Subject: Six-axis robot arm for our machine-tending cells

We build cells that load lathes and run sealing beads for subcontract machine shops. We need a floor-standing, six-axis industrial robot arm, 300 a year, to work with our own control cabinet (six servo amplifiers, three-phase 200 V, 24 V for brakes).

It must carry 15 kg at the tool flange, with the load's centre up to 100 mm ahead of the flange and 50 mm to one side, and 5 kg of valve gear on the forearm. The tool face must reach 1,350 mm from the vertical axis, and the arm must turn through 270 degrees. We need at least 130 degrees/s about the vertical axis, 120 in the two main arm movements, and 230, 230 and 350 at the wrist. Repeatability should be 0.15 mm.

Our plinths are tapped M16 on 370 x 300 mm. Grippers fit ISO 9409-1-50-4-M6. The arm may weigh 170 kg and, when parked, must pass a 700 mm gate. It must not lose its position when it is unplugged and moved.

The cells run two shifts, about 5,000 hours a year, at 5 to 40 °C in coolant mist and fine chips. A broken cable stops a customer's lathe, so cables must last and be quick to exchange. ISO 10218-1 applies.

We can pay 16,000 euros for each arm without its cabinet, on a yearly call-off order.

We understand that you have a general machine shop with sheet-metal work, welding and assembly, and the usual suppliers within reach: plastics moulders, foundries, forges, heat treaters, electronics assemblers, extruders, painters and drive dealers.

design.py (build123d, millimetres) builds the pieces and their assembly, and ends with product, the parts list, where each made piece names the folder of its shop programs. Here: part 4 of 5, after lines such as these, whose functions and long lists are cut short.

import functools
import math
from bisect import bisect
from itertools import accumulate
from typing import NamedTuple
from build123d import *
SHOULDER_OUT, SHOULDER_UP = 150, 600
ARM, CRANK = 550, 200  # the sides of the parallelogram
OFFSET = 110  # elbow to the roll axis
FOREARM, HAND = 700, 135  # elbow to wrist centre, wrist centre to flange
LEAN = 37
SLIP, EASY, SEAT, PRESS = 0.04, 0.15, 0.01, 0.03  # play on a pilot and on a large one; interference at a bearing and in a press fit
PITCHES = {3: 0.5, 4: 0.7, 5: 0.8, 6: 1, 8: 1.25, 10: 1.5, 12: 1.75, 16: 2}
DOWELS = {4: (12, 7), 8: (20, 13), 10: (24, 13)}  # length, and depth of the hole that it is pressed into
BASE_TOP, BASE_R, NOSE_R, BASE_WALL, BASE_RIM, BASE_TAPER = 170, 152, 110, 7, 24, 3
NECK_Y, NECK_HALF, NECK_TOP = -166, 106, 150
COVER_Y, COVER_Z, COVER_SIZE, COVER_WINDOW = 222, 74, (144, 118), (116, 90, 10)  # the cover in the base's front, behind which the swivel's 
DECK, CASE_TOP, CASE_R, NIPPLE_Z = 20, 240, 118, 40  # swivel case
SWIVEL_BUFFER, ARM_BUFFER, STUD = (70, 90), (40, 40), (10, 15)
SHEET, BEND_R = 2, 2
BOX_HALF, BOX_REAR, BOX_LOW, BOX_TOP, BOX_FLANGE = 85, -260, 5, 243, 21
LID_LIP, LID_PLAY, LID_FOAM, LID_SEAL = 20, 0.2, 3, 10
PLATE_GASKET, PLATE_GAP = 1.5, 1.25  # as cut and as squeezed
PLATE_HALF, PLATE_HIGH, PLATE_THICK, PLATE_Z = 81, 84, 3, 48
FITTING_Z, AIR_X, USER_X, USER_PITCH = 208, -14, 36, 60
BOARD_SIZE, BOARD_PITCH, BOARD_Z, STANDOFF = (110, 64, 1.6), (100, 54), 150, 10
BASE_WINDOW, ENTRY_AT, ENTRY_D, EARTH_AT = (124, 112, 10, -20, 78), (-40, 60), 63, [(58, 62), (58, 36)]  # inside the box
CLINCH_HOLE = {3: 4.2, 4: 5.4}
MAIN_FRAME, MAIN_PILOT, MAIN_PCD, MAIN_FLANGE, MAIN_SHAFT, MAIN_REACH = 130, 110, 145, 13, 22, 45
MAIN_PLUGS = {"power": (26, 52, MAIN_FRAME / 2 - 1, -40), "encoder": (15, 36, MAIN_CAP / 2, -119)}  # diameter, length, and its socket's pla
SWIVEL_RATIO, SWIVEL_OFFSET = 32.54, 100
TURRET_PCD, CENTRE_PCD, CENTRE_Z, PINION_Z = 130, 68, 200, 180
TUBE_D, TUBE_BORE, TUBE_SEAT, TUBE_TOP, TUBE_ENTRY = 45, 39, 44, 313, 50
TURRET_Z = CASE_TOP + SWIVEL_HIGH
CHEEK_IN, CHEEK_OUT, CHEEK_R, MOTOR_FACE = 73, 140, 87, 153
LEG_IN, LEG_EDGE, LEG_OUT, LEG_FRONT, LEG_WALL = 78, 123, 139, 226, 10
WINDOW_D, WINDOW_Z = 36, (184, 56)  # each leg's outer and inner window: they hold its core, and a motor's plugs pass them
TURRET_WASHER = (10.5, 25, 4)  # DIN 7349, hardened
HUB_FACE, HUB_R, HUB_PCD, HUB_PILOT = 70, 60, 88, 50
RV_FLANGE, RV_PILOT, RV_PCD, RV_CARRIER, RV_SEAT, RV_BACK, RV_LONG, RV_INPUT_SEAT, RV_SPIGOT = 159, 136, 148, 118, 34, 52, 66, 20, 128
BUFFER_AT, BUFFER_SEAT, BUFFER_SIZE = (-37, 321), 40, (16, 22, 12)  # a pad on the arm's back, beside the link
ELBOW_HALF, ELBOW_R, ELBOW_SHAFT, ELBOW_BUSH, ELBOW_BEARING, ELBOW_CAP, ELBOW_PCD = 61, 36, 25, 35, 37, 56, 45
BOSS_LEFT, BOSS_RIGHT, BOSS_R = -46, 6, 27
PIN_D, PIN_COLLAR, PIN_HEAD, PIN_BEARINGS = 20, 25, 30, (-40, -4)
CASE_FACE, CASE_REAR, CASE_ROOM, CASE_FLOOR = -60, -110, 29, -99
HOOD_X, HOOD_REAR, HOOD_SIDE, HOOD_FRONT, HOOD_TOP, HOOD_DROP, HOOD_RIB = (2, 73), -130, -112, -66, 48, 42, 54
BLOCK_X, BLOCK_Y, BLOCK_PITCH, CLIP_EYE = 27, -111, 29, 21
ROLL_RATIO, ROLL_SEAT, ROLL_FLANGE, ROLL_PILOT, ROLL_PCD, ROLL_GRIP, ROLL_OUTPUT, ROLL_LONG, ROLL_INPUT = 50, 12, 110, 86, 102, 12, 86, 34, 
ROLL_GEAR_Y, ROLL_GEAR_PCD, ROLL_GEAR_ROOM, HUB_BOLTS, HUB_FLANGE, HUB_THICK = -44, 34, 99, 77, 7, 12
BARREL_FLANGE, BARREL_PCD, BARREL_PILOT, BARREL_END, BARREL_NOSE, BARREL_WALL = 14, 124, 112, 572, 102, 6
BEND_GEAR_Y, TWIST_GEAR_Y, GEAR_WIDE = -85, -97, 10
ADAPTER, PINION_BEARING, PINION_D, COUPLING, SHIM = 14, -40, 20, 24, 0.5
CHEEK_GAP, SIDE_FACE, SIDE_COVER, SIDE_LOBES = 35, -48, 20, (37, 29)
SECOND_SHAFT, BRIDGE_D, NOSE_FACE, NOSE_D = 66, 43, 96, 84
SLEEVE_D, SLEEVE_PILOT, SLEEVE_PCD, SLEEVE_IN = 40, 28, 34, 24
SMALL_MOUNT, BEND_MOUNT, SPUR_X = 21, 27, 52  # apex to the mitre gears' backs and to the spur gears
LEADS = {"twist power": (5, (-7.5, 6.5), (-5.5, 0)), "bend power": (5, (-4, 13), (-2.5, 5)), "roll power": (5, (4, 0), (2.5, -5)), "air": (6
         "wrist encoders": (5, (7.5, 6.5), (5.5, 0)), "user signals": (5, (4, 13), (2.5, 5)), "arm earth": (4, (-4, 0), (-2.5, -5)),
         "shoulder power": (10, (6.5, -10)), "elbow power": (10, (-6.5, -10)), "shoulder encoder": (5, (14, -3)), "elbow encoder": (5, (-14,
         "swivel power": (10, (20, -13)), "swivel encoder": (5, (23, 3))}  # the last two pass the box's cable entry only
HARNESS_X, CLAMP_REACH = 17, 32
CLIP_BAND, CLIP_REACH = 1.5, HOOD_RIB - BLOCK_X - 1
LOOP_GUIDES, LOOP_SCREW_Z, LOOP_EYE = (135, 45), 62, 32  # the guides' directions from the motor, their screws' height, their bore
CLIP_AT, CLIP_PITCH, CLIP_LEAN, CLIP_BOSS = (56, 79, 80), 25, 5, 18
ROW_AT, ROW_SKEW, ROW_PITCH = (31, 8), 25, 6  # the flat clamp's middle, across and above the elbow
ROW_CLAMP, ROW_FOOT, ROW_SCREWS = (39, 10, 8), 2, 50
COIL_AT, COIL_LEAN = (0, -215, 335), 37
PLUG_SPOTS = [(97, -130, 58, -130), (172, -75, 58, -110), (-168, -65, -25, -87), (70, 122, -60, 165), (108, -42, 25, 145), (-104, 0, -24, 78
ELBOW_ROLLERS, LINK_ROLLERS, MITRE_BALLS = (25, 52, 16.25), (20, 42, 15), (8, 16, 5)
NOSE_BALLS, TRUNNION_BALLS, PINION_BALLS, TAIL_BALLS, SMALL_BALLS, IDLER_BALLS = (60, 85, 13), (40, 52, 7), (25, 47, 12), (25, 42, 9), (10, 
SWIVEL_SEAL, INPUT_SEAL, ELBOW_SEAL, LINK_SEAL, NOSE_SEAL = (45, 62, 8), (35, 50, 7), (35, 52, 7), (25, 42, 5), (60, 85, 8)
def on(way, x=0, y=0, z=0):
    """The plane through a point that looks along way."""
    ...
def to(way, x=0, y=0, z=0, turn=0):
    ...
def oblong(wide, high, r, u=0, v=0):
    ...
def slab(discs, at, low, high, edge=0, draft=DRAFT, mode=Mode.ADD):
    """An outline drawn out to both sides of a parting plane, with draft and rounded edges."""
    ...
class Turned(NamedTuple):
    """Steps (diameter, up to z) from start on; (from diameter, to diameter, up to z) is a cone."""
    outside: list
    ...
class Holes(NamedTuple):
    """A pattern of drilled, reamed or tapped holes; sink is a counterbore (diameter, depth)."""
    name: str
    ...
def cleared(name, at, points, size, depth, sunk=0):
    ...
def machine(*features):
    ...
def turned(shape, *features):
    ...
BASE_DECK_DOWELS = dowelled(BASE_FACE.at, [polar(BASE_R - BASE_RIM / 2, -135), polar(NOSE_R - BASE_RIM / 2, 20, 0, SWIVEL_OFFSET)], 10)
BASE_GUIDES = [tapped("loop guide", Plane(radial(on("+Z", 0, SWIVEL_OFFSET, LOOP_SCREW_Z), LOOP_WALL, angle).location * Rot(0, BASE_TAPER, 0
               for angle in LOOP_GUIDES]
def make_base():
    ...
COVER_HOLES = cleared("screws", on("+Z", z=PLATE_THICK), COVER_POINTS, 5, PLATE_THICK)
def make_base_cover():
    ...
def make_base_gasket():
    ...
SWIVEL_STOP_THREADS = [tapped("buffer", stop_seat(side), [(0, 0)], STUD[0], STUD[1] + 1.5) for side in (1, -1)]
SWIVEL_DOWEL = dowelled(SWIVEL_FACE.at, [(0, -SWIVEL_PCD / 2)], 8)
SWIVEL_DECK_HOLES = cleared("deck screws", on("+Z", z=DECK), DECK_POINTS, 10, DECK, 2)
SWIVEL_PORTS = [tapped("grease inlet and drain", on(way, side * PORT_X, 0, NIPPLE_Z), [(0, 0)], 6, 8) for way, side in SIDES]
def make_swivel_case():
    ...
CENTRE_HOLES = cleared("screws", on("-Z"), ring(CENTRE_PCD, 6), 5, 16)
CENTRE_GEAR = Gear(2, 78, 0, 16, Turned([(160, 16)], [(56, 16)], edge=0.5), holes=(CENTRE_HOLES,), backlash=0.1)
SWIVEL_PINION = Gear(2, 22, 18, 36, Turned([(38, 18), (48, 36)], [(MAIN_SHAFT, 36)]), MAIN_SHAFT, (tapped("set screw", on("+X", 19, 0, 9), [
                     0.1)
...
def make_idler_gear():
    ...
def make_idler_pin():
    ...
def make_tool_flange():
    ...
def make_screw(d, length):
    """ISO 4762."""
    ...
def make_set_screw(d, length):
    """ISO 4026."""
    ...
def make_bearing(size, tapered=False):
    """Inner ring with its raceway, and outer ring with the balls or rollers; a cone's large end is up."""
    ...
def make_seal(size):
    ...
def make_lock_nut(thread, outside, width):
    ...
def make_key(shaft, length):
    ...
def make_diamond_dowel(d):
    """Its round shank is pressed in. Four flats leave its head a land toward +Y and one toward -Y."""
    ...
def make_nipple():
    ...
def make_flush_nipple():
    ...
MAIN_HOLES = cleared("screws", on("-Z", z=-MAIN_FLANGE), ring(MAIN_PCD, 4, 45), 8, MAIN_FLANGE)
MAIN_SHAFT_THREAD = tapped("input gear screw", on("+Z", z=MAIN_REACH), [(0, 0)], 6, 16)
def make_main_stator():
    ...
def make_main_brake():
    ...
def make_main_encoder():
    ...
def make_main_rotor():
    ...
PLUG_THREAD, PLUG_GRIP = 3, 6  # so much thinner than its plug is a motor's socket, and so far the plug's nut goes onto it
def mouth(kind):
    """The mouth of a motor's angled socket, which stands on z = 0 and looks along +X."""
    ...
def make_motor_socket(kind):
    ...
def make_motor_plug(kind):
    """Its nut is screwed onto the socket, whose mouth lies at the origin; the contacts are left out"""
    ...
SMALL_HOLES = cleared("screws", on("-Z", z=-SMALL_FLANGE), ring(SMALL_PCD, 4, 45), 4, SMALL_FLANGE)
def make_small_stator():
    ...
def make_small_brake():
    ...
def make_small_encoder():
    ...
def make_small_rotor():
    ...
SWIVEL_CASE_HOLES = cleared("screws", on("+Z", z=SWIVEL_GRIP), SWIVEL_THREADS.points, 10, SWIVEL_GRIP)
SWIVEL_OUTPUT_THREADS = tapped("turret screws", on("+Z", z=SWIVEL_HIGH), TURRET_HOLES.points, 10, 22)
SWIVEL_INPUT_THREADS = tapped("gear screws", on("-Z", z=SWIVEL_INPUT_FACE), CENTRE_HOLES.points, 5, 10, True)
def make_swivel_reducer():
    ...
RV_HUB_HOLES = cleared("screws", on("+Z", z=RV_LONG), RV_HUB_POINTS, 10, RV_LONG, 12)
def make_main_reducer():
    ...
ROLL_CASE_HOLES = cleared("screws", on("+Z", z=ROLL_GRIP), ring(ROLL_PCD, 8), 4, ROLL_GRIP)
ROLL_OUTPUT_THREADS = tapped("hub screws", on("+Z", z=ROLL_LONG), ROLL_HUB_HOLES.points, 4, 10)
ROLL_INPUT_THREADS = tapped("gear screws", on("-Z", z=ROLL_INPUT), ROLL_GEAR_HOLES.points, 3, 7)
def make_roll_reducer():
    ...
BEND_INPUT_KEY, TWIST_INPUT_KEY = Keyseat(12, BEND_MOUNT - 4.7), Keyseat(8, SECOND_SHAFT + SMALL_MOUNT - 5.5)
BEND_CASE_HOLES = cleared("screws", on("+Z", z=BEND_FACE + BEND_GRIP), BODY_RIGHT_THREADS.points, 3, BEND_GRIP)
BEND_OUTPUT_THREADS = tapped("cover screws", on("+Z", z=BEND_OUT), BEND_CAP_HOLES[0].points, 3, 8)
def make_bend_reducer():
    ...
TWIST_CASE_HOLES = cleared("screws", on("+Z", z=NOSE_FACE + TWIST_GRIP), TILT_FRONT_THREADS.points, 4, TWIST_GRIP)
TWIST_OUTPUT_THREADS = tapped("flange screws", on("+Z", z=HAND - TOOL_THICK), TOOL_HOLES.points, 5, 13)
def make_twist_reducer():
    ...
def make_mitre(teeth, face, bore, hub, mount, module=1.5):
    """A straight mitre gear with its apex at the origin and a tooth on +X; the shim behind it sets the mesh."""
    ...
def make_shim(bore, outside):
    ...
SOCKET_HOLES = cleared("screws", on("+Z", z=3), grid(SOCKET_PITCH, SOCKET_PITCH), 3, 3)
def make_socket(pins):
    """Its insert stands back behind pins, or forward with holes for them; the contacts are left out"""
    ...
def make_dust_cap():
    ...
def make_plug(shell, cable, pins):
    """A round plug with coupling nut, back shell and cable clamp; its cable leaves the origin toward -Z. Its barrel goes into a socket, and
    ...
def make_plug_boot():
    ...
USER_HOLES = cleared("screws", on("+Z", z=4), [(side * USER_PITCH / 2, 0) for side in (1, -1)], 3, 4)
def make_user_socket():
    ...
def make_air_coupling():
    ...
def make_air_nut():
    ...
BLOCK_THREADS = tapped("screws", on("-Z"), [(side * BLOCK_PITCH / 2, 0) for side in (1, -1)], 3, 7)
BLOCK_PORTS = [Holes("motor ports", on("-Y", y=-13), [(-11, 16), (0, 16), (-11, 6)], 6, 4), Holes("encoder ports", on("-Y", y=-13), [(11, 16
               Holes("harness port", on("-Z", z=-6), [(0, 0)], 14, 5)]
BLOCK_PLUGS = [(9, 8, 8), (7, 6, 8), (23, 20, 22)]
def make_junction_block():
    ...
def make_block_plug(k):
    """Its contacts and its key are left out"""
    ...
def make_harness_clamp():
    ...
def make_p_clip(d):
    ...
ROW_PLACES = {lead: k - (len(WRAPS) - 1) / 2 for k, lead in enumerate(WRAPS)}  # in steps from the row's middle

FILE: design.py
def make_flat_clamp():
    """Its strap and its split rubber cushion are drawn as one"""
    wide, long, high = ROW_CLAMP
    with BuildPart() as clamp:
        slab([(*point, long / 2) for point in LUG_CLIP.points], Plane.XY, 0, ROW_FOOT, draft=0)
        slab(oblong(wide, high, 1, 0, high / 2), Plane.XZ, -long / 2, long / 2, draft=0)
        machine(cleared("screws", on("+Z", z=ROW_FOOT), LUG_CLIP.points, 4, ROW_FOOT),
                *[Holes("lead", on("-Y", y=-long / 2), [(k * ROW_PITCH, high / 2)], LEADS[lead][0], long) for lead, k in ROW_PLACES.items()])
    return clamp.part


ENTRY_SQUEEZE = 2.6  # a tenth of the rubber between leads and hole


def make_cable_entry(d, count):
    """A rubber plug that seals round the first so many leads."""
    holes = [Holes("lead", on("+Z", z=6), [spot], lead, 12) for lead, spot, *_ in list(LEADS.values())[:count]]
    return turned(Turned([(d + ENTRY_SQUEEZE, 0), (d + 8, 6)], start=-6, edge=1.5), *holes)


def make_clinch_nut(d, outside, high):
    return turned(Turned([(CLINCH_HOLE[d], 0), (outside, high)], [(d, high)], -0.9, 0))


def make_earth_lug():
    with BuildPart() as lug:
        slab(((0, 0, 6), (0, -10, 2.5)), Plane.XY, 0, 1, draft=0)
        Turned([(5.6, 10)], [(0, 2), (4, 10)], edge=0).spin(on("-Y", 0, -10, 3))
        machine(cleared("screw", on("+Z", z=1), [(0, 0)], 6, 1))
    return lug.part


EARTH_WASHER = (6.4, 11, 0.7)  # DIN 6798 A, pressed flat


def make_earth_washer():
    bore, outside, thick = EARTH_WASHER
    with BuildPart() as washer:
        Turned([(outside, thick)], [(bore, thick)], edge=0).spin()
        with PolarLocations(outside / 2, 12):
            Box(2, 0.6, 3 * thick, mode=Mode.SUBTRACT)
    return washer.part


def make_grommet():
    return turned(Turned([(WINDOW_D + 6, -LEG_WALL), (WINDOW_D, 0), (WINDOW_D + 6, 3)], [(WINDOW_D - 8, 3)], -LEG_WALL - 3, 0.8))


def make_standoff():
    with BuildPart() as standoff:
        with BuildSketch():
            RegularPolygon(2.75, 6, major_radius=False)
            Circle(1.5, mode=Mode.SUBTRACT)
        extrude(amount=STANDOFF)
    return standoff.part


BUFFER_HOLE = cleared("screw", on("+Z", z=BUFFER_SIZE[2]), [(0, 0)], 6, BUFFER_SIZE[2], 7)


def make_stud_buffer(d, high):
    return turned(Turned([(STUD[0], 0), (d, high)], start=-STUD[1], edge=1))


def make_link_buffer():
    with BuildPart() as buffer:
        slab(oblong(*BUFFER_SIZE[:2], 3), Plane.XY, 0, BUFFER_SIZE[2], edge=2, draft=0)
        machine(BUFFER_HOLE)
    return buffer.part


if __name__ == "__main__":
    screw = functools.cache(make_screw)
    main_stator, main_brake, main_encoder, main_rotor = make_main_stator(), make_main_brake(), make_main_encoder(), make_main_rotor()
    small_stator, small_brake, small_encoder, small_rotor = make_small_stator(), make_small_brake(), make_small_encoder(), make_small_rotor()
    swivel_unit, main_unit = make_swivel_reducer(), make_main_reducer()
    roll_unit, bend_unit, twist_unit = make_roll_reducer(), make_bend_reducer(), make_twist_reducer()
    elbow_bearing, link_bearing = make_bearing(ELBOW_ROLLERS, True), make_bearing(LINK_ROLLERS, True)
    nose_bearing, trunnion_bearing, pinion_bearing = map(make_bearing, (NOSE_BALLS, TRUNNION_BALLS, PINION_BALLS))
    tail_bearing, small_bearing, mitre_bearing, idler_bearing = map(make_bearing, (TAIL_BALLS, SMALL_BALLS, MITRE_BALLS, IDLER_BALLS))
    motor_plate, link_pin, pin_collar, roll_pinion = make_motor_plate(), make_link_pin(), make_pin_collar(), make_roll_pinion()
    sleeve, cross_shaft, side_gear = make_bearing_sleeve(), make_cross_shaft(), make_side_gear()
    input_seal, elbow_seal, link_seal = map(make_seal, (INPUT_SEAL, ELBOW_SEAL, LINK_SEAL))
    end_cap = turned(Turned([(LINK_ROLLERS[1] + 0.25, 4)], [(36, 2), (0, 4)]))  # its rubber skin has the oversize of ISO 6194
    small_mitre, small_key, tube_key, pinion_screw = make_mitre(16, 5.5, 8, 14, SMALL_MOUNT), make_key(8, 8), make_key(25, 10), make_set_screw(4, 5)
    nipple, flush_nipple, dust_cap, grommet, small_shim = make_nipple(), make_flush_nipple(), make_dust_cap(), make_grommet(), make_shim(8, 10)
    pin_nut, small_plug, boot = make_lock_nut(PIN_THREAD[0], 28, 5), make_plug(18, 9, True), make_plug_boot()
    cable_clamp, large_set_screw, box_nut, socket_nut = make_harness_clamp(), make_set_screw(6, 6), make_clinch_nut(4, 7.9, 2), make_clinch_nut(3, 6.3, 1.5)
    standoff, earth_lug, earth_washer, p_clip, loop_guide = make_standoff(), make_earth_lug(), make_earth_washer(), make_p_clip(CLIP_EYE), make_p_clip(LOOP_EYE)
    turret_washer = turned(Turned([TURRET_WASHER[1:]], [TURRET_WASHER[::2]], edge=0.3))
    motor_socket, motor_plug = ({kind: make(kind) for kind in MAIN_PLUGS} for make in (make_motor_socket, make_motor_plug))
    block_plug = [make_block_plug(k) for k in range(len(BLOCK_PLUGS))]
    dowel = {d: turned(Turned([(d, length)])) for d, (length, _) in DOWELS.items()}
    diamond = {d: make_diamond_dowel(d) for d in DOWELS}
    swivel_buffer, arm_buffer = make_stud_buffer(*SWIVEL_BUFFER), make_stud_buffer(*ARM_BUFFER)

    def seat_of(holes):
        return holes.places()[0]

    def dowels(*patterns):
        """A round dowel in the first hole of each pattern."""
        return [frame * holes.places(0.5 - holes.depth)[0] * dowel[holes.d] for frame, holes in patterns]

    def diamonds(*patterns):
        """A diamond pin in the last hole of each pattern, its lands square to the line from the round dowel or the pilot."""
        for frame, holes in patterns:
            (u0, v0), (u, v) = [(0, 0), *holes.points][-2:]
            yield frame * holes.places(0.5 - holes.depth)[-1] * Rot(0, 0, math.degrees(math.atan2(v - v0, u - u0))) * diamond[holes.d]

    def aimed(holes, x, y):
        """A clamp on its screw, with its eye toward a point."""
        eye = holes.at.to_local_coords(Vector(x, y, holes.at.origin.Z))
        return seat_of(holes) * Rot(0, 0, math.degrees(math.atan2(-eye.Y, -eye.X)))

    # Where the links stand
    deck, swivel, turret = Pos(0, 0, BASE_TOP), Pos(0, 0, CASE_TOP), Pos(0, 0, TURRET_Z)
    shoulder = Pos(0, SHOULDER_OUT, SHOULDER_UP)
    arm, crank = shoulder * Rot(LEAN, 0, 0), shoulder
    fore = Pos((arm * Pos(0, 0, ARM)).position)
    link = Pos((crank * Pos(0, -CRANK, 0)).position) * Rot(LEAN, 0, 0)
    axis, wrist = fore * to("+Y", z=OFFSET), fore * Pos(0, FOREARM, OFFSET)
    right, left, ahead = to("+X"), to("-X"), to("+Y")

    # Where units, gears and fittings sit on them
    cheeks = [shoulder * to("+X", HUB_FACE), shoulder * to("-X", -HUB_FACE, turn=180)]
    hubs = [arm * to("+X", HUB_FACE), crank * CRANK_HUB]
    main_motors = [deck * to("+Z", y=SWIVEL_OFFSET, turn=180), shoulder * to("-X", MOTOR_FACE), shoulder * to("+X", -MOTOR_FACE)]
    main_rotors = [deck * to("+Z", y=SWIVEL_OFFSET, turn=SWIVEL_PINION.meshed(CENTRE_GEAR, 90)), main_motors[1], main_motors[2] * Rot(0, 0, 180)]
    motor_sockets = {kind: [place * to("+X", out, 0, z, turn) for place, turn in zip(main_motors, (0, 0, 180))] for kind, (*_, out, z) in MAIN_PLUGS.items()}
    motor_plugs = {kind: [place * mouth(kind).location for place in places] for kind, places in motor_sockets.items()}
    swivel_pinion = main_rotors[0] * Pos(0, 0, PINION_Z - BASE_TOP)
    small_motors = [fore * to("+Y", *spot, turn=turn) for spot, turn in zip(MOTOR_SPOTS, (-45, 45, -45))]
    small_turns = ROLL_PINION.meshed(ROLL_GEAR, -90), WRIST_PINION.meshed(BEND_GEAR, 0), ROLL_PINION.meshed(TWIST_GEAR, 180)
    small_rotors = [fore * to("+Y", *spot, turn=turn) for spot, turn in zip(MOTOR_SPOTS, small_turns)]
    pinions = [small_rotors[0] * Pos(0, 0, ROLL_GEAR_Y - ROLL_PINION.low - CASE_FACE - 0.5),
               small_rotors[1] * Pos(0, 0, BEND_GEAR_Y + GEAR_WIDE - CASE_REAR) * Rot(180, 0, 0),
               small_rotors[2] * Pos(0, 0, TWIST_GEAR_Y + ROLL_PINION.high - CASE_REAR) * Rot(180, 0, 0)]
    roll, roll_gear = axis * Pos(0, 0, ROLL_SEAT), axis * Pos(0, 0, ROLL_GEAR_Y)
    pins = [link * right, link * Pos(0, 0, ARM) * right]
    bosses = [crank * Pos(0, -CRANK, 0) * right, fore * Pos(0, -CRANK, 0) * right]
    pin_seats = [Pos(0, 0, PIN_BEARINGS[0] + LINK_ROLLERS[2]) * Rot(180, 0, 0), Pos(0, 0, PIN_BEARINGS[1] - LINK_ROLLERS[2])]
    elbow_pin, elbow_seats = arm * Pos(0, 0, ARM) * right, [fore * side * Pos(0, 0, ELBOW_BEARING) for side in (left, right)]
    sleeves = [wrist * left, wrist * Pos(0, SECOND_SHAFT, 0) * left]
    idler_turn = IDLER_GEAR.meshed(SIDE_GEAR, 0, 180 / 16)
    cross_shafts = [sleeves[0] * Rot(0, 0, 180 / 16), sleeves[1] * Rot(0, 0, SIDE_GEAR.meshed(IDLER_GEAR, 0, idler_turn))]
    idler = wrist * Pos(0, SECOND_SHAFT / 2, 0) * left
    bend_input = wrist * right * Rot(0, 0, 180 / 28)
    twist_input = wrist * ahead * Rot(0, 0, 180 / 16 - SIDE_GEAR.meshed(IDLER_GEAR, 0, idler_turn))
    small_seats = [axis * Pos(0, 0, BEND_GEAR_Y), *[place * Pos(0, 0, z) for place in sleeves for z in (SLEEVE_IN, -SIDE_FACE - SMALL_BALLS[2])]]
    pinion_seats = [axis * Pos(0, 0, z) for z in (WRIST_START, SPACER_END)]
    mitre_seats = [axis * Pos(0, 0, z) for z in (PINION_START, PINION_END - MITRE_BALLS[2])]
    small_mitres = [wrist * to("-Y"), *cross_shafts, twist_input * Pos(0, 0, SECOND_SHAFT)]
    side_cover = wrist * to("-X", SIDE_FACE)
    plate, entry = to("-Y", 0, BOX_REAR - PLATE_GAP, PLATE_Z), to("+Y", ENTRY_AT[0], NECK_Y, ENTRY_AT[1], turn=-90)
    base_cover = to("+Y", 0, COVER_Y + PLATE_GAP, COVER_Z)
    sockets = [plate * place for place in PLATE_SOCKETS.places()]
    user_socket, air = to("-Y", USER_X, BOX_REAR, FITTING_Z), BOX_AIR.places()[0]
    board = to("+Y", 0, BOX_REAR + SHEET + STANDOFF, BOARD_Z)
    block, buffer, hatch = fore * Pos(BLOCK_X, BLOCK_Y, HOOD_TOP), arm * seat_of(ARM_PAD_THREAD), arm * HATCH.at.location
    swivel_buffers = [deck * seat_of(threads) for threads in SWIVEL_STOP_THREADS]
    cheek_ports = [[cheek * seat_of(holes) for holes in MOTOR_PLATE_PORTS] for cheek in cheeks]
    side_ports = [side_cover * place for place in SIDE_PORTS.places()]
    nipples = [deck * seat_of(SWIVEL_PORTS[0]), cheek_ports[0][0], cheek_ports[1][1], crank * seat_of(BOSS_GREASE[1]), fore * seat_of(BOSS_GREASE[1]),
               fore * seat_of(GEAR_CASE_NIPPLE), fore * seat_of(LUG_PORTS[0])]
    flush_nipples = [wrist * seat_of(BODY_INLET[-1]), side_ports[0], wrist * right * seat_of(BEND_CAP_INLET[-1])]
    outlets = [deck * seat_of(SWIVEL_PORTS[1]), cheek_ports[0][1], cheek_ports[1][0], wrist * right * seat_of(BEND_CAP_PORT), turret * seat_of(TURRET_OUTLET),
               arm * seat_of(ARM_OUTLET[-1]), crank * seat_of(CRANK_OUTLET[-1]), crank * seat_of(BOSS_GREASE[2]), fore * seat_of(BOSS_GREASE[2]),
               fore * seat_of(LUG_PORTS[1]), fore * seat_of(HOUSING_OUTLET[-1]), side_ports[1], wrist * ahead * seat_of(FLANGE_OUTLET[-1])]

    clamp, clip = arm * aimed(ARM_CLAMP, HARNESS_X, 0), fore * HOOD_HOLES.places()[1]
    sleeve_clip, flat_clamp = turret * CLIP_SEAT * Rot(0, 0, CLIP_LEAN), fore * LUG_CLIP_SEAT
    loop_guides = [threads.places(-BASE_WALL - 0.2)[0] * Rot(180, 0, 0) for threads in BASE_GUIDES]  # their feet bridge the wall's hollow
    windows = [[turret * window.location for window in pair] for pair in WINDOWS]
    block_plugs = [[block * place for place in ports.places()] for ports in BLOCK_PORTS]
    earths = [*[place * Rot(0, 0, -90) for place in FRONT_EARTH.places()], arm * seat_of(ARM_EARTH_THREAD)]

    coil = Pos(*COIL_AT) * Rot(COIL_LEAN, 0, 0)
    plugs = [coil * Pos(u, v, w) * Rot(0, 0, way) * Rot(0, 90, 0) for u, v, w, way in PLUG_SPOTS]

    assembly = Compound(children=[
        make_base(),  # Base-1
        *[place * loop_guide for place in loop_guides],  # Loop guide
        *[place * Pos(0, 0, CLIP_BAND) * screw(5, 8) for place in loop_guides],  # Loop guide screw
        to("+Y", 0, COVER_Y, COVER_Z) * make_base_gasket(),  # Base gasket-1
        base_cover * make_base_cover(),  # Base cover-1
        *[base_cover * place * screw(5, 12) for place in COVER_HOLES.seats()],  # Base cover screw
        deck * make_swivel_case(),  # Swivel case-1
        *[deck * place * screw(10, 35) for place in SWIVEL_DECK_HOLES.seats()],  # Deck screw
        *dowels((Pos(), BASE_DECK_DOWELS)),  # Deck dowel
        *diamonds((Pos(), BASE_DECK_DOWELS)),  # Deck diamond dowel
        deck * make_cable_tube(),  # Cable tube-1
        swivel * swivel_unit[0],  # Swivel reducer case-1
        swivel * swivel_unit[1],  # Swivel reducer output-1
        swivel * swivel_unit[2],  # Swivel reducer input-1
        *[swivel * place * screw(10, 40) for place in SWIVEL_CASE_HOLES.seats()],  # Swivel screw
        Pos(0, 0, CENTRE_Z) * make_centre_gear(),  # Centre gear-1
        *[Pos(0, 0, CENTRE_Z) * place * screw(5, 22) for place in CENTRE_HOLES.seats()],  # Centre gear screw
        swivel_pinion * make_swivel_pinion(),  # Swivel pinion-1
        swivel_pinion * to("+X", MAIN_SHAFT / 2 + 2.5 + 6, 0, 9) * large_set_screw,  # Swivel set screw-1
        *[place * main_stator for place in main_motors],  # Main motor stator
        *[place * main_brake for place in main_motors],  # Main motor brake
        *[place * main_encoder for place in main_motors],  # Main motor encoder
        *[place * main_rotor for place in main_rotors],  # Main motor rotor
        *[place * motor_socket["power"] for place in motor_sockets["power"]],  # Main motor power socket
        *[place * motor_socket["encoder"] for place in motor_sockets["encoder"]],  # Main motor encoder socket
        *[place * motor_plug["power"] for place in motor_plugs["power"]],  # Motor plug
        *[place * motor_plug["encoder"] for place in motor_plugs["encoder"]],  # Encoder plug
        *[motor * place * screw(8, 25) for motor in main_motors for place in MAIN_HOLES.seats()],  # Main motor screw
        *[place * swivel_buffer for place in swivel_buffers],  # Swivel buffer
        make_connector_box(),  # Connector box-1
        make_box_front(),  # Box front-1
        make_box_floor(),  # Box floor-1
        entry * make_cable_entry(ENTRY_D, len(LEADS)),  # Box cable entry-1
        *[place * screw(6, 12) for place in FRONT_HOLES.seats()],  # Box screw
        *[place * Rot(180, 0, 0) * box_nut for holes in BOX_NUTS for place in holes.places(-SHEET)],  # Box nut
        *[place * Rot(180, 0, 0) * socket_nut for place in BOX_USER_NUTS.places(-SHEET)],  # User socket nut
        make_box_lid(),  # Box lid-1
        Pos(0, 0, LID_TOP - SHEET - LID_FOAM) * make_lid_gasket(),  # Lid gasket-1
        *[place * screw(4, 8) for holes in LID_HOLES for place in holes.seats()],  # Lid screw
        to("-Y", 0, BOX_REAR, PLATE_Z) * make_plate_gasket(),  # Plate gasket-1
        plate * make_connector_plate(),  # Connector plate-1
        *[plate * place * screw(4, 10) for place in PLATE_HOLES.seats()],  # Plate screw
        sockets[0] * make_socket(True),  # Socket-1
        sockets[1] * make_socket(False),  # Signal socket-1
        *[place * dust_cap for place in sockets],  # Dust cap
        *[one * place * screw(3, 8) for one in sockets for place in SOCKET_HOLES.seats()],  # Socket screw
        user_socket * make_user_socket(),  # User socket-1
        *[user_socket * place * screw(3, 8) for place in USER_HOLES.seats()],  # User socket screw
        air * make_air_coupling(),  # Air coupling-1
        air * Pos(0, 0, -SHEET - 4) * make_air_nut(),  # Air nut-1
        *[place * Rot(180, 0, 0) * standoff for place in BOX_STANDOFFS.places(-SHEET)],  # Standoff
        *[place * screw(3, 6) for place in BOX_STANDOFFS.seats()],  # Standoff screw
        board * make_battery_board(),  # Battery board-1
        *[board * place * screw(3, 6) for place in BOARD_HOLES.seats()],  # Board screw
        turret * make_turret(),  # Turret-1
        *[turret * place * turret_washer for place in TURRET_HOLES.seats()],  # Turret washer
        *[turret * place * Pos(0, 0, TURRET_WASHER[2]) * screw(10, 45) for place in TURRET_HOLES.seats()],  # Turret screw
        turret * Pos(0, 0, 6) * make_seal(SWIVEL_SEAL),  # Swivel seal-1
        turret * Pos(0, 0, TURRET_ENTRY) * make_cable_entry(TUBE_ENTRY, len(LEADS) - 2),  # Turret cable entry-1
        *[turret * place * screw(16, 20) for lugs in TURRET_LUGS for place in lugs.places()],  # Lug screw
        *[turret * seat_of(threads) * arm_buffer for threads in TURRET_BUFFERS],  # Shoulder buffer
        clamp * cable_clamp,  # Harness clamp-1
        clamp * Pos(0, 0, 2) * screw(6, 10),  # Clamp screw-1
        sleeve_clip * p_clip,  # Sleeve clip-1
        *[place * earth_lug for place in earths],  # Earth lug
        *[place * Pos(0, 0, 1) * earth_washer for place in earths],  # Earth washer
        *[place * Pos(0, 0, 1 + EARTH_WASHER[2]) * screw(6, 12) for place in earths],  # Earth screw
        *[place * grommet for pair in windows for place in pair],  # Grommet
        *[place * main_unit[0] for place in cheeks],  # Main reducer case
        *[place * main_unit[1] for place in hubs],  # Main reducer output
        *[place * main_unit[2] for place in cheeks],  # Main reducer input
        *[place * to("-Z", z=RV_INPUT_SEAT) * screw(6, 30) for place in cheeks],  # Input screw
        *[hub * place * screw(10, 75) for hub in hubs for place in RV_HUB_HOLES.seats()],  # Hub screw
        *diamonds((deck, SWIVEL_DOWEL), (turret, TURRET_DOWEL), (arm, ARM_DOWEL), (crank, CRANK_DOWEL)),  # Hub dowel
        *[cheek * Pos(u, v, RV_BACK) * screw(6, 30) for cheek in cheeks for u, v in RV_HOLDING],  # Holding screw
        *[place * motor_plate for place in cheeks],  # Motor plate
        *[place * Pos(0, 0, PLATE_OUT - 5) * Rot(180, 0, 0) * input_seal for place in cheeks],  # Input seal
        *[cheek * place * screw(6, 55) for cheek in cheeks for place in MOTOR_PLATE_HOLES.seats()],  # Cheek screw
        arm * make_lower_arm(),  # Lower arm-1
        hatch * make_arm_cover(),  # Arm cover-1
        *[hatch * place * screw(4, 8) for place in HATCH_HOLES.seats()],  # Arm cover screw
        crank * make_crank(),  # Crank-1
        link * make_link(),  # Link-1
        buffer * make_link_buffer(),  # Link buffer-1
        buffer * BUFFER_HOLE.seats()[0] * screw(6, 16),  # Link buffer screw-1
        *[arm * seat_of(threads) * arm_buffer for threads in ARM_STOPS],  # Elbow buffer
        *[place * link_pin for place in pins],  # Link pin
        *[place * pin_collar for place in pins],  # Pin collar
        *[boss * seat * link_bearing[0] for boss in bosses for seat in pin_seats],  # Link bearing cone
        *[boss * seat * link_bearing[1] for boss in bosses for seat in pin_seats],  # Link bearing cup
        *[boss * Pos(0, 0, BOSS_LEFT) * link_seal for boss in bosses],  # Link seal
        *[place * Pos(0, 0, PIN_BEARINGS[1]) * pin_nut for place in pins],  # Pin nut
        *[boss * Pos(0, 0, BOSS_RIGHT - 4) * end_cap for boss in bosses],  # End cap
        elbow_pin * make_elbow_shaft(),  # Elbow shaft-1
        elbow_pin * make_elbow_bush(),  # Elbow bush-1
        elbow_pin * Pos(0, 0, ELBOW_NUT) * make_lock_nut(20, 32, 6),  # Elbow nut-1
        elbow_pin * make_elbow_cap(),  # Elbow cap-1
        *[elbow_pin * place * screw(4, 12) for place in ELBOW_PIN_HOLES.seats() + ELBOW_COVER_HOLES.seats()],  # Elbow screw
        *[seat * elbow_bearing[0] for seat in elbow_seats],  # Elbow bearing cone
        *[seat * elbow_bearing[1] for seat in elbow_seats],  # Elbow bearing cup
        *[fore * face.at.location * Rot(180, 0, 0) * elbow_seal for face in LUG_FACES],  # Elbow seal
        fore * make_forearm_housing(),  # Forearm housing-1
        fore * make_gear_case(),  # Gear case-1
        *[fore * place * screw(5, 20) for place in GEAR_CASE_HOLES.seats()],  # Gear case screw
        *dowels((fore, HOUSING_DOWELS), (fore, HOUSING_BARREL_DOWEL), (wrist, TILT_DOWELS)),  # Dowel
        *diamonds((fore, HOUSING_DOWELS), (axis, ROLL_HUB_DOWEL), *[(axis, holes) for holes in ROLL_TUBE_DOWELS], (axis, ADAPTER_DOWEL),
                  (wrist, TILT_DOWELS), (wrist * ahead, FLANGE_DOWEL)),  # Diamond dowel
        fore * make_junction_hood(),  # Junction hood-1
        fore * seat_of(HOOD_HOLES) * screw(5, 10),  # Hood screw-1
        clip * p_clip,  # Hood clip-1
        *[place * Pos(0, 0, CLIP_BAND) * screw(5, 12) for place in (clip, sleeve_clip)],  # Clip screw
        flat_clamp * make_flat_clamp(),  # Flat clamp-1
        *[fore * place * screw(4, 8) for place in LUG_CLIP.places(ROW_FOOT)],  # Flat clamp screw
        block * make_junction_block(),  # Junction block-1
        *[place * block_plug[0] for place in block_plugs[0]],  # Wrist power plug
        *[place * block_plug[1] for place in block_plugs[1]],  # Wrist encoder plug
        block_plugs[2][0] * block_plug[2],  # Arm plug-1
        *[fore * place * screw(3, 8) for place in HOOD_BLOCK_HOLES.seats()],  # Block screw
        *[place * small_stator for place in small_motors],  # Wrist motor stator
        *[place * small_brake for place in small_motors],  # Wrist motor brake
        *[place * small_encoder for place in small_motors],  # Wrist motor encoder
        *[place * small_rotor for place in small_rotors],  # Wrist motor rotor
        *[motor * place * screw(4, 12) for motor in small_motors for place in SMALL_HOLES.seats()],  # Wrist motor screw
        *[place * roll_pinion for place in pinions[::2]],  # Roll pinion
        pinions[1] * make_wrist_pinion(),  # Wrist pinion-1
        *[place * seat_of(wheel.holes[0]) * pinion_screw for place, wheel in zip(pinions, (ROLL_PINION, WRIST_PINION, ROLL_PINION))],  # Pinion set screw
        roll * roll_unit[0],  # Roll reducer case-1
        roll * roll_unit[1],  # Roll reducer output-1
        roll * roll_unit[2],  # Roll reducer input-1
        *[roll * place * screw(4, 20) for place in ROLL_CASE_HOLES.seats()],  # Roll reducer screw
        roll_gear * make_roll_gear(),  # Roll gear-1
        *[roll_gear * place * screw(3, 12) for place in ROLL_GEAR_HOLES.seats()],  # Roll gear screw
        axis * make_roll_hub(),  # Roll hub-1
        *[axis * place * screw(4, 16) for place in ROLL_HUB_HOLES.seats()],  # Roll hub screw
        axis * make_roll_tube(),  # Roll tube-1
        *[axis * place * screw(5, 16) for place in ROLL_HUB_TUBE_HOLES.seats() + ADAPTER_HOLES.seats()],  # Tube screw
        axis * make_barrel(),  # Barrel-1
        *[axis * place * screw(6, 25) for place in BARREL_HOLES.seats()],  # Barrel screw
        axis * Pos(0, 0, NOSE_SEAT) * nose_bearing[0],  # Nose bearing inner ring-1
        axis * Pos(0, 0, NOSE_SEAT) * nose_bearing[1],  # Nose bearing outer ring-1
        axis * Pos(0, 0, BARREL_END) * Rot(180, 0, 0) * make_seal(NOSE_SEAL),  # Nose seal-1
        axis * make_wrist_adapter(),  # Wrist adapter-1
        axis * make_pinion_spacer(),  # Pinion spacer-1
        axis * make_bend_shaft(),  # Bend shaft-1
        axis * make_twist_shaft(),  # Twist shaft-1
        axis * Pos(0, 0, GUIDE_START) * turned(Turned([GUIDE_BUSH[1:]], [GUIDE_BUSH[::2]])),  # Guide bush-1
        axis * make_pinion_shaft(),  # Pinion shaft-1
        axis * make_mitre_shaft(),  # Mitre shaft-1
        axis * Pos(0, 0, BEND_GEAR_Y) * make_bend_gear(),  # Bend gear-1
        axis * Pos(0, 0, BEND_GEAR_Y) * BEND_GEAR.holes[0].places(-0.3)[0] * pinion_screw,  # Gear set screw-1
        axis * Pos(0, 0, TWIST_GEAR_Y) * make_twist_gear(),  # Twist gear-1
        *[axis * seat.floor().location * tube_key for seat in (BEND_SHAFT_KEY, *PINION_SHAFT_KEYS)],  # Tube key
        *[axis * seat.floor().location * small_key for seat in (TWIST_SHAFT_KEY, *MITRE_SHAFT_KEYS)],  # Key
        *[place * seat.floor().location * small_key for place in cross_shafts for seat in CROSS_SHAFT_KEYS],  # Key
        twist_input * TWIST_INPUT_KEY.floor().location * small_key,  # Key-8
        bend_input * BEND_INPUT_KEY.floor().location * make_key(12, 8),  # Input key-1
        roll_gear * tail_bearing[0],  # Tail bearing inner ring-1
        roll_gear * tail_bearing[1],  # Tail bearing outer ring-1
        *[place * pinion_bearing[0] for place in pinion_seats],  # Pinion bearing inner ring
        *[place * pinion_bearing[1] for place in pinion_seats],  # Pinion bearing outer ring
        *[place * mitre_bearing[0] for place in mitre_seats],  # Mitre bearing inner ring
        *[place * mitre_bearing[1] for place in mitre_seats],  # Mitre bearing outer ring
        *[place * small_bearing[0] for place in small_seats],  # Small bearing inner ring
        *[place * small_bearing[1] for place in small_seats],  # Small bearing outer ring
        wrist * make_wrist_body(),  # Wrist body-1
        *[wrist * place * screw(6, 25) for place in BODY_HOLES.seats()],  # Wrist screw
        wrist * to("-Y") * make_mitre(28, 7, PINION_D, 30, -PINION_BEARING),  # Bend mitre pinion-1
        wrist * to("-Y", y=PINION_BEARING) * make_shim(PINION_D, 28),  # Pinion shim-1
        bend_input * make_mitre(28, 7, 12, 24, BEND_MOUNT),  # Bend mitre gear-1
        bend_input * Pos(0, 0, BEND_MOUNT) * make_shim(12, 18),  # Gear shim-1
        *[place * small_mitre for place in small_mitres],  # Twist mitre
        *[place * Pos(0, 0, SMALL_MOUNT) * small_shim for place in small_mitres],  # Mitre shim
        wrist * make_tilt_housing(),  # Tilt housing-1
        wrist * right * bend_unit[0],  # Bend reducer case-1
        wrist * right * bend_unit[1],  # Bend reducer output-1
        bend_input * bend_unit[2],  # Bend reducer input-1
        *[wrist * right * place * screw(3, 25) for place in BEND_CASE_HOLES.seats()],  # Bend reducer screw
        wrist * right * make_bend_cover(),  # Bend cover-1
        *[wrist * right * place * screw(3, 12) for place in BEND_CAP_HOLES[0].seats()],  # Bend cover screw
        *[wrist * right * place * screw(6, 25) for place in BEND_CAP_HOLES[1].seats()],  # Bend pad screw
        *[place * sleeve for place in sleeves],  # Bearing sleeve
        *[one * place * screw(3, 25) for one in sleeves for place in SLEEVE_HOLES.seats()],  # Sleeve screw
        sleeves[0] * Pos(0, 0, -SIDE_FACE - TRUNNION_BALLS[2]) * trunnion_bearing[0],  # Trunnion bearing inner ring-1
        sleeves[0] * Pos(0, 0, -SIDE_FACE - TRUNNION_BALLS[2]) * trunnion_bearing[1],  # Trunnion bearing outer ring-1
        *[place * cross_shaft for place in cross_shafts],  # Cross shaft
        *[place * side_gear for place in cross_shafts],  # Side gear
        idler * make_idler_pin(),  # Idler pin-1
        idler * Rot(0, 0, idler_turn) * make_idler_gear(),  # Idler gear-1
        idler * Pos(0, 0, SPUR_X) * idler_bearing[0],  # Idler bearing inner ring-1
        idler * Pos(0, 0, SPUR_X) * idler_bearing[1],  # Idler bearing outer ring-1
        side_cover * make_side_cover(),  # Side cover-1
        *[side_cover * place * screw(4, 25) for place in SIDE_HOLES.seats()],  # Side cover screw
        wrist * ahead * twist_unit[0],  # Twist reducer case-1
        wrist * ahead * twist_unit[1],  # Twist reducer output-1
        twist_input * twist_unit[2],  # Twist reducer input-1
        *[wrist * ahead * place * screw(4, 16) for place in TWIST_CASE_HOLES.seats()],  # Twist reducer screw
        wrist * ahead * make_tool_flange(),  # Tool flange-1
        *[wrist * ahead * place * screw(5, 16) for place in TOOL_HOLES.seats()],  # Flange screw
        *[place * nipple for place in nipples],  # Grease nipple
        *[place * flush_nipple for place in flush_nipples],  # Flush nipple
        *[place * large_set_screw for place in outlets],  # Grease plug
        plugs[0] * make_plug(32, 22, True),  # Large plug-1
        plugs[1] * make_plug(32, 22, False),  # Large signal plug-1
        plugs[2] * make_plug(28, 22, False),  # Power plug-1
        plugs[3] * make_plug(28, 22, True),  # Signal plug-1

        *[place * boot for place in plugs[:2]],  # Plug boot
        *[place * small_plug for place in plugs[4:]],  # Small plug
    ])

    def copies(text):
        """Copies by name: 'Screw-1..3, Nut' stands for Screw-1, Screw-2, Screw-3 and Nut-1."""
        found = []
        for item in text.split(", "):
            name, _, numbers = item.partition("-")
            span = (numbers or "1").split("..")
            found += [item] if item[0] == "@" else [f"{name}-{k}" for k in range(int(span[0]), int(span[-1]) + 1)]
        return found

    def made(material, finish, text):
        return {name: {"folder": name.lower().replace(" ", "_"), "material": material, "finish": finish} for name in text.split(", ")}

    def bought(name, material="steel", finish="steel", grams=None, threads=None):
        return {"bought": name, "material": material, "finish": finish, **({"grams": grams} if grams else {}), **({"threads": threads} if threads else {})}

    def unit(name, label, finish="steel", **parts):
        return {f"{name} {part.replace('_', ' ')}": bought(label, "steel", finish, *data) for part, data in parts.items()}

    def thread(male, d, pitch, low, high):
        return [{"male": male, "d": d, "pitch": pitch, "from": [0, 0, low], "to": [0, 0, high]}]

    ORANGE, BLACK, OLIVE, EARTH = "#d9601a paint", "#1c1c1e paint", "#4b4d3f paint", "#7fa52a plastic"
    SCREWS = {"M3x6": "Board screw, Standoff screw", "M3x8": "Socket screw, User socket screw, Block screw", "M3x12": "Roll gear screw, Bend cover screw",
              "M3x25": "Sleeve screw, Bend reducer screw", "M4x8": "Lid screw, Arm cover screw, Flat clamp screw", "M4x10": "Plate screw", "M4x12": "Elbow screw, Wrist motor screw",
              "M4x16": "Twist reducer screw, Roll hub screw", "M4x20": "Roll reducer screw", "M4x25": "Side cover screw",
              "M5x8": "Loop guide screw", "M5x10": "Hood screw", "M5x12": "Clip screw, Base cover screw", "M5x16": "Tube screw, Flange screw", "M5x20": "Gear case screw", "M5x22": "Centre gear screw",
              "M6x10": "Clamp screw", "M6x12": "Box screw, Earth screw", "M6x16": "Link buffer screw", "M6x25": "Barrel screw, Wrist screw, Bend pad screw",
              "M6x30": "Input screw, Holding screw", "M6x55": "Cheek screw", "M8x25": "Main motor screw",
              "M10x35": "Deck screw", "M10x40": "Swivel screw", "M10x45": "Turret screw", "M10x75": "Hub screw", "M16x20": "Lug screw"}
    PLUG_THREADS = {kind: [{"male": True, "d": d - PLUG_THREAD, "pitch": 1, "from": list(mouth(kind).origin), "to": list(mouth(kind).offset(-PLUG_GRIP).origin)}]
                    for kind, (d, *_) in MAIN_PLUGS.items()}
    SEALS = {"Swivel seal": SWIVEL_SEAL, "Input seal": INPUT_SEAL, "Elbow seal": ELBOW_SEAL, "Link seal": LINK_SEAL, "Nose seal": NOSE_SEAL}
    pieces = {
        **made("cast iron", ORANGE, "Base"),
        **made("ductile iron", ORANGE, "Crank"),
        **made("aluminium A356", ORANGE, "Swivel case, Turret, Lower arm, Link, Forearm housing, Gear case, Barrel, Wrist body, Tilt housing"),
        **made("steel DC01", ORANGE, "Connector box, Box front, Box floor, Box lid, Connector plate, Base cover, Arm cover, Junction hood"),
        **made("foam", "black rubber", "Lid gasket"),
        **made("rubber NBR", "black rubber", "Plate gasket, Base gasket"),
        **made("aluminium 6061-T6", ORANGE, "Motor plate, Elbow cap, Wrist adapter, Bend cover, Side cover"),
        **made("aluminium 6061-T6", "aluminium", "Pinion spacer"),
        **made("steel C45", "blackened steel", "Cable tube, Pin collar, Elbow bush, Tool flange"),
        **made("steel C45", "steel", "Roll hub, Roll tube, Bearing sleeve"),
        **made("alloy steel 42CrMo4", "blackened steel", "Link pin"),
        **made("alloy steel 42CrMo4", ORANGE, "Elbow shaft"),
        **made("alloy steel 42CrMo4", "steel", "Bend shaft, Twist shaft, Pinion shaft, Mitre shaft, Cross shaft, Idler pin"),
        **made("case-hardening steel 16MnCr5", "steel", "Centre gear, Swivel pinion, Roll gear, Roll pinion, Wrist pinion, Bend gear, Twist gear, Side gear, Idler gear"),
        **made("FR4", "green plastic", "Battery board"),
        **unit("Main motor", "AC servo motor 200 V 1.2 kW, 5.7 N m, 130 frame, with shaft seal, 24 V brake and absolute encoder", BLACK, stator=[3820], brake=[1400],
               encoder=[280], rotor=[1400, MAIN_SHAFT_THREAD.threads()], power_socket=[80, PLUG_THREADS["power"]], encoder_socket=[20, PLUG_THREADS["encoder"]]),
        **unit("Wrist motor", "AC servo motor 200 V 300 W, 0.95 N m, 54 frame, with shaft seal, 24 V brake and absolute encoder", BLACK, stator=[750], brake=[350],
               encoder=[90], rotor=[300]),
        **unit("Swivel reducer", "hollow cycloidal reducer RV-50C, 1:32.54", case=[5000], output=[8400, SWIVEL_OUTPUT_THREADS.threads()],
               input=[800, SWIVEL_INPUT_THREADS.threads()]),
        **unit("Main reducer", "cycloidal reducer RV-42N, 1:126", case=[1800], output=[4300], input=[250]),
        **unit("Roll reducer", "hollow strain wave reducer, size 25, 1:50", case=[800], output=[900, ROLL_OUTPUT_THREADS.threads()], input=[250, ROLL_INPUT_THREADS.threads()]),
        **unit("Bend reducer", "strain wave reducer, size 20, 1:80", ORANGE, case=[600], output=[500, BEND_OUTPUT_THREADS.threads()], input=[170]),
        **unit("Twist reducer", "strain wave reducer, size 17, 1:50", case=[300], output=[320, TWIST_OUTPUT_THREADS.threads()], input=[100]),
        **unit("Elbow bearing", "tapered roller bearing 30205", cone=[65], cup=[95]),
        **unit("Link bearing", "tapered roller bearing 32004 X", cone=[40], cup=[57]),
        **unit("Nose bearing", "ball bearing 6912", inner_ring=[70], outer_ring=[130]),
        **unit("Trunnion bearing", "sealed ball bearing 6808-2RS", inner_ring=[11], outer_ring=[22]),
        **unit("Tail bearing", "sealed ball bearing 6905-2RS", inner_ring=[14], outer_ring=[28]),
        **unit("Pinion bearing", "sealed ball bearing 6005-2RS", inner_ring=[26], outer_ring=[52]),
        **unit("Mitre bearing", "sealed ball bearing 688-2RS", inner_ring=[1.3], outer_ring=[2.6]),
        **{f"{name} bearing {race} ring": {"bought": f"BEARING {size}"} for name, size in (("Small", 6800), ("Idler", 626)) for race in ("inner", "outer")},
        **{name: bought("shaft seal {} x {} x {}, NBR".format(*size), "rubber NBR", "black rubber") for name, size in SEALS.items()},
        **{name: {"bought": f"ISO4762 {size}", "finish": "blackened steel"} for size, text in SCREWS.items() for name in text.split(", ")},
        "Swivel set screw": {"bought": "ISO4026 M6x6"},
        "Pinion set screw": {"bought": "ISO4026 M4x5"},
        "Gear set screw": {"bought": "ISO4026 M4x5"},
        "Grease plug": {"bought": "ISO4026 M6x6"},
        "Box nut": {"bought": "CLINCH M4"},
        "User socket nut": {"bought": "CLINCH M3"},
        "Earth lug": bought("ring terminal M6 for 4 mm2, tinned", "copper", "zinc steel"),
        "Earth washer": bought("toothed lock washer DIN 6798 A 6.4", finish="zinc steel"),
        "Standoff": bought(f"hexagon spacer M3 x {STANDOFF}, tapped through", "brass", "brass", threads=thread(False, 3, PITCHES[3], 0, STANDOFF)),
        "Turret washer": bought("hardened washer DIN 7349, {} x {} x {}".format(*TURRET_WASHER), finish="blackened steel"),
        "Guide bush": bought("sintered bronze bush {} x {} x {}".format(*GUIDE_BUSH), "bronze", "brass"),
        **{name: {"bought": f"ISO2338 {d}x{DOWELS[d][0]}"} for name, d in (("Dowel", 4), ("Deck dowel", 10))},
        **{name: bought(f"diamond dowel pin {d} s6 x {DOWELS[d][0]}, head {d - SLIP:g}, hardened and ground")
           for name, d in (("Diamond dowel", 4), ("Hub dowel", 8), ("Deck diamond dowel", 10))},
        "Key": bought("parallel key DIN 6885 A 2 x 2 x 8"),
        "Tube key": bought("parallel key DIN 6885 A 3 x 3 x 10"),
        "Input key": bought("parallel key DIN 6885 A 4 x 4 x 8"),
        "Pin nut": bought("lock nut KM3, M17 x 1", threads=thread(False, *PIN_THREAD[:2], 0, 5)),
        "Elbow nut": bought("lock nut KM4, M20 x 1", threads=thread(False, *ELBOW_THREAD[:2], 0, 6)),
        "End cap": bought("sealing end cap 42 x 4, NBR", "rubber NBR", ORANGE),
        "Bend mitre pinion": bought("mitre gear, module 1.5, 28 teeth, bore 20, hardened"),
        "Bend mitre gear": bought("mitre gear, module 1.5, 28 teeth, bore 12, hardened"),
        "Twist mitre": bought("mitre gear, module 1.5, 16 teeth, bore 8, hardened"),
        **{name: bought(f"shim ring DIN 988, {size} x {SHIM}, chosen to set the mesh")
           for name, size in (("Pinion shim", "20 x 28"), ("Gear shim", "12 x 18"), ("Mitre shim", "8 x 10"))},
        "Grease nipple": bought("grease nipple DIN 71412 A, M6", finish="zinc steel", threads=thread(True, 6, 1, 0, -4)),
        "Flush nipple": bought("flush grease nipple DIN 3405 A, M6", finish="zinc steel", threads=thread(True, 6, 1, 0, -4)),
        **{name: bought("{} buffer {} x {} on a steel plate with M10 stud".format(kind, *size), finish="black rubber", grams=grams, threads=thread(True, STUD[0], 1.5, 0, -STUD[1]))
           for name, kind, size, grams in (("Swivel buffer", "450 J steel-faced cellular urethane", SWIVEL_BUFFER, 410), ("Shoulder buffer", "urethane", ARM_BUFFER, 100),
                                           ("Elbow buffer", "urethane", ARM_BUFFER, 100))},
        "Link buffer": bought("urethane buffer {} x {} x {}".format(*BUFFER_SIZE), "TPU", "#5a4038 plastic"),
        "Harness clamp": bought(f"cushioned cable clamp {CLIP_EYE}", finish="black rubber"),
        **{name: bought(f"cushioned P-clip {CLIP_EYE}", finish="black rubber") for name in ("Hood clip", "Sleeve clip")},
        "Flat clamp": bought("cushioned saddle clamp for six leads of 5 to 6", finish="black rubber"),
        "Loop guide": bought(f"smooth polyamide P-clip {LOOP_EYE}", "PA6", "black plastic"),
        "Box cable entry": bought("split cable entry seal 63, for thirteen leads", "rubber NBR", "black rubber"),
        "Turret cable entry": bought("split cable entry seal 50, for eleven leads", "rubber NBR", "black rubber"),
        "Grommet": bought(f"split grommet {WINDOW_D} x {WINDOW_D - 8}", "rubber NBR", "black rubber"),
        # Every lead ends in a keyed plug that passes cable entries, tube, windows and arm, so the harness is made up and tested on the bench, and can be exchanged
        **{name: bought(label, "zinc", BLACK, grams, thread(False, MAIN_PLUGS[kind][0] - PLUG_THREAD, 1, -PLUG_GRIP, 0)) for name, kind, label, grams in (
            ("Motor plug", "power", "keyed round plug M23, 6 poles, 630 V 28 A", 110), ("Encoder plug", "encoder", "keyed round plug M12, 8 poles", 20))},
        **{name: bought(f"keyed plug with latch, {label}", "PBT-GF30", "black plastic") for name, label in (
            ("Wrist power plug", "6 poles, 250 V 3 A"), ("Wrist encoder plug", "6 poles, for signals"), ("Arm plug", "36 poles, 250 V 3 A, with air port"))},
        # Power and signals differ in insert and in gender at both ends, so that neither cable fits the other's socket
        **{name: bought(label, "aluminium", OLIVE) for name, label in (
            ("Socket", "round panel socket MS3102A28-12P, 26 pins, 250 V 13 A"), ("Power plug", "round cable plug MS3106A28-12S, 26 sleeves, 250 V 13 A"),
            ("Signal socket", "round panel socket MS3102A28-21S, 37 sleeves"), ("Signal plug", "round cable plug MS3106A28-21P, 37 pins"),
            ("Large plug", "round cable plug MS3106A32-8P, 30 pins, 250 V 13 A, for the cabinet"),
            ("Large signal plug", "round cable plug MS3106A32-7S, 35 sleeves, for the cabinet"), ("Small plug", "round cable plug MS3106, shell 18, for the teach pendant"))},
        "Dust cap": bought("dust cap for shell 28", "LDPE", "#b3222f plastic"),
        "Plug boot": bought("bend relief boot for shell 32", "rubber CR", "black rubber"),
        "User socket": bought("panel socket, 20 poles, for user signals", "PBT-GF30", "#2c2e30 plastic"),
        "Air coupling": bought("bulkhead push-in coupling for 6 mm hose", "brass", "#2c2e30 paint", threads=thread(True, 14, 1, 0, -16)),
        "Air nut": bought("bulkhead nut M14 x 1", "brass", "brass", threads=thread(False, 14, 1, 0, 4)),
        "Junction block": bought("plug-in terminal block for a panel, 36 poles, with air port", "PBT-GF30", "black plastic", threads=BLOCK_THREADS.threads()),
    }
    pieces["Link pin"]["threads"], pieces["Elbow shaft"]["threads"] = thread(True, *PIN_THREAD), thread(True, *ELBOW_THREAD)

    bodies = {
        "base": "Base",
        "swivel rotor": "Main motor rotor, Swivel pinion, Swivel set screw",
        "swivel input": "Swivel reducer input, Centre gear, Centre gear screw-1..6",
        "turret": "Turret, Swivel reducer output, Turret washer-1..9, Turret screw-1..9, Hub dowel-2, Swivel seal, Turret cable entry, Lug screw-1..4, Shoulder buffer-1..2, "
                  "Sleeve clip, Clip screw-2, Grommet-1..4, Main reducer case-1..2, Holding screw-1..8, Motor plate-1..2, Input seal-1..2, Cheek screw-1..24, "
                  "Main motor stator-2..3, Main motor brake-2..3, Main motor encoder-2..3, Main motor power socket-2..3, Main motor encoder socket-2..3, Motor plug-2..3, "
                  "Encoder plug-2..3, Main motor screw-5..12, Grease nipple-2..3, Grease plug-2..3, Grease plug-5",
        "shoulder rotor": "Main motor rotor-2, Main reducer input, Input screw",
        "elbow rotor": "Main motor rotor-3, Main reducer input-2, Input screw-2",
        "lower arm": "Lower arm, Main reducer output, Hub screw-1..9, Hub dowel-3, Elbow shaft, Elbow bush, Elbow nut, Elbow cap, Elbow screw-1..8, Elbow bearing cone-1..2, "
                     "Link buffer, Link buffer screw, Arm cover, Arm cover screw-1..6, Harness clamp, Clamp screw, Earth lug-3, Earth washer-3, Earth screw-3, "
                     "Elbow buffer-1..2, Grease plug-6",
        "crank": "Crank, Main reducer output-2, Hub screw-10..18, Hub dowel-4, Link bearing cup-1..2, Link seal, End cap, Grease nipple-4, Grease plug-7..8",
        "link": "Link, Link pin-1..2, Pin collar-1..2, Link bearing cone-1..4, Pin nut-1..2",
        "forearm": "Forearm housing, Link bearing cup-3..4, Link seal-2, End cap-2, Elbow bearing cup-1..2, Elbow seal-1..2, Gear case, Gear case screw-1..5, Dowel-1..2, Diamond dowel, "
                   "Junction hood, Hood screw, Hood clip, Clip screw, Junction block, Block screw-1..2, Wrist motor stator-1..3, Wrist motor brake-1..3, "
                   "Wrist motor encoder-1..3, Wrist motor screw-1..12, Roll reducer case, Roll reducer screw-1..8, Barrel, Barrel screw-1..8, Nose bearing outer ring, "
                   "Nose seal, Flat clamp, Flat clamp screw-1..2, Wrist power plug-1..3, Wrist encoder plug-1..3, Arm plug, Grease nipple-5..7, Grease plug-9..11",
        "roll rotor": "Wrist motor rotor, Roll pinion, Pinion set screw",
        "bend rotor": "Wrist motor rotor-2, Wrist pinion, Pinion set screw-2",
        "twist rotor": "Wrist motor rotor-3, Roll pinion-2, Pinion set screw-3",
        "roll input": "Roll reducer input, Roll gear, Roll gear screw-1..6, Tail bearing outer ring",
        "wrist": "Roll tube, Roll reducer output, Roll hub, Roll hub screw-1..16, Tube screw-1..16, Diamond dowel-2..5, Nose bearing inner ring, Wrist adapter, Pinion spacer, "
                 "Pinion bearing outer ring-1..2, Wrist body, Wrist screw-1..6, Flush nipple, Bend reducer case, Bend reducer screw-1..12, Bearing sleeve, Sleeve screw-1..6, "
                 "Trunnion bearing inner ring, Small bearing outer ring-2..3",
        "bend shaft": "Bend shaft, Guide bush, Pinion shaft, Bend gear, Gear set screw, Tube key-1..3, Tail bearing inner ring, Pinion bearing inner ring-1..2, Small bearing outer ring, "
                      "Mitre bearing outer ring-1..2, Bend mitre pinion, Pinion shim",
        "twist shaft": "Twist shaft, Mitre shaft, Twist gear, Key-1..3, Small bearing inner ring, Mitre bearing inner ring-1..2, Twist mitre, Mitre shim",
        "bend input": "Bend reducer input, Bend mitre gear, Gear shim, Input key",
        "cross shaft": "Cross shaft, Side gear, Key-4..5, Twist mitre-2, Mitre shim-2, Small bearing inner ring-2..3",
        "hand": "Tilt housing, Bend reducer output, Bend cover, Bend cover screw-1..16, Bend pad screw-1..4, Bearing sleeve-2, Sleeve screw-7..12, Trunnion bearing outer ring, "
                "Small bearing outer ring-4..5, Idler pin, Idler bearing inner ring, Side cover, Side cover screw-1..6, Twist reducer case, Twist reducer screw-1..6, "
                "Dowel-3, Diamond dowel-6, Flush nipple-2..3, Grease plug-4, Grease plug-12",
        "idler": "Idler gear, Idler bearing outer ring",
        "second shaft": "Cross shaft-2, Side gear-2, Key-6..7, Twist mitre-3, Mitre shim-3, Small bearing inner ring-4..5",
        "twist input": "Twist reducer input, Twist mitre-4, Mitre shim-4, Key-8",
        "flange": "Tool flange, Twist reducer output, Flange screw-1..4, Diamond dowel-7, Grease plug-13",
        **{f"plug {k + 1}": text for k, text in enumerate(("Large plug, Plug boot", "Large signal plug, Plug boot-2", "Power plug", "Signal plug", "Small plug", "Small plug-2"))},
    }

    # What is pressed into or onto each piece. Seals and end caps are drawn at their nominal size, without the 0.3 of rubber that grips
    pressed = {
        "Base": "Deck dowel, Deck diamond dowel", "Swivel case": "Cable tube, Hub dowel", "Connector box": "Box nut-1..8, User socket nut-1..2",
        "Box front": "Box cable entry", "Socket": "Dust cap", "Signal socket": "Dust cap-2", "Large plug": "Plug boot", "Large signal plug": "Plug boot-2",
        "Turret": "Swivel seal, Turret cable entry, Hub dowel-2", "Motor plate": "Input seal", "Motor plate-2": "Input seal-2", "Lower arm": "Hub dowel-3",
        "Crank": "Link bearing cup-1..2, Link seal, End cap, Hub dowel-4", "Link": "Link pin-1..2", "Barrel": "Nose bearing outer ring, Nose seal",
        "Forearm housing": "Link bearing cup-3..4, Link seal-2, End cap-2, Elbow bearing cup-1..2, Elbow seal-1..2, Dowel-1..2, Diamond dowel",
        "Roll hub": "Diamond dowel-2", "Roll tube": "Diamond dowel-3..4", "Wrist adapter": "Diamond dowel-5", "Tool flange": "Diamond dowel-7",
        "Bend shaft": "Tail bearing inner ring, Guide bush", "Twist shaft": "Small bearing inner ring", "Pinion shaft": "Pinion bearing inner ring-1..2",
        "Mitre shaft": "Mitre bearing inner ring-1..2", "Cross shaft": "Small bearing inner ring-2..3", "Cross shaft-2": "Small bearing inner ring-4..5",
        "Tilt housing": "Trunnion bearing outer ring, Idler pin, Dowel-3, Diamond dowel-6", "Idler gear": "Idler bearing outer ring",
        "Junction block": "Wrist power plug-1..3, Wrist encoder plug-1..3, Arm plug",
    }
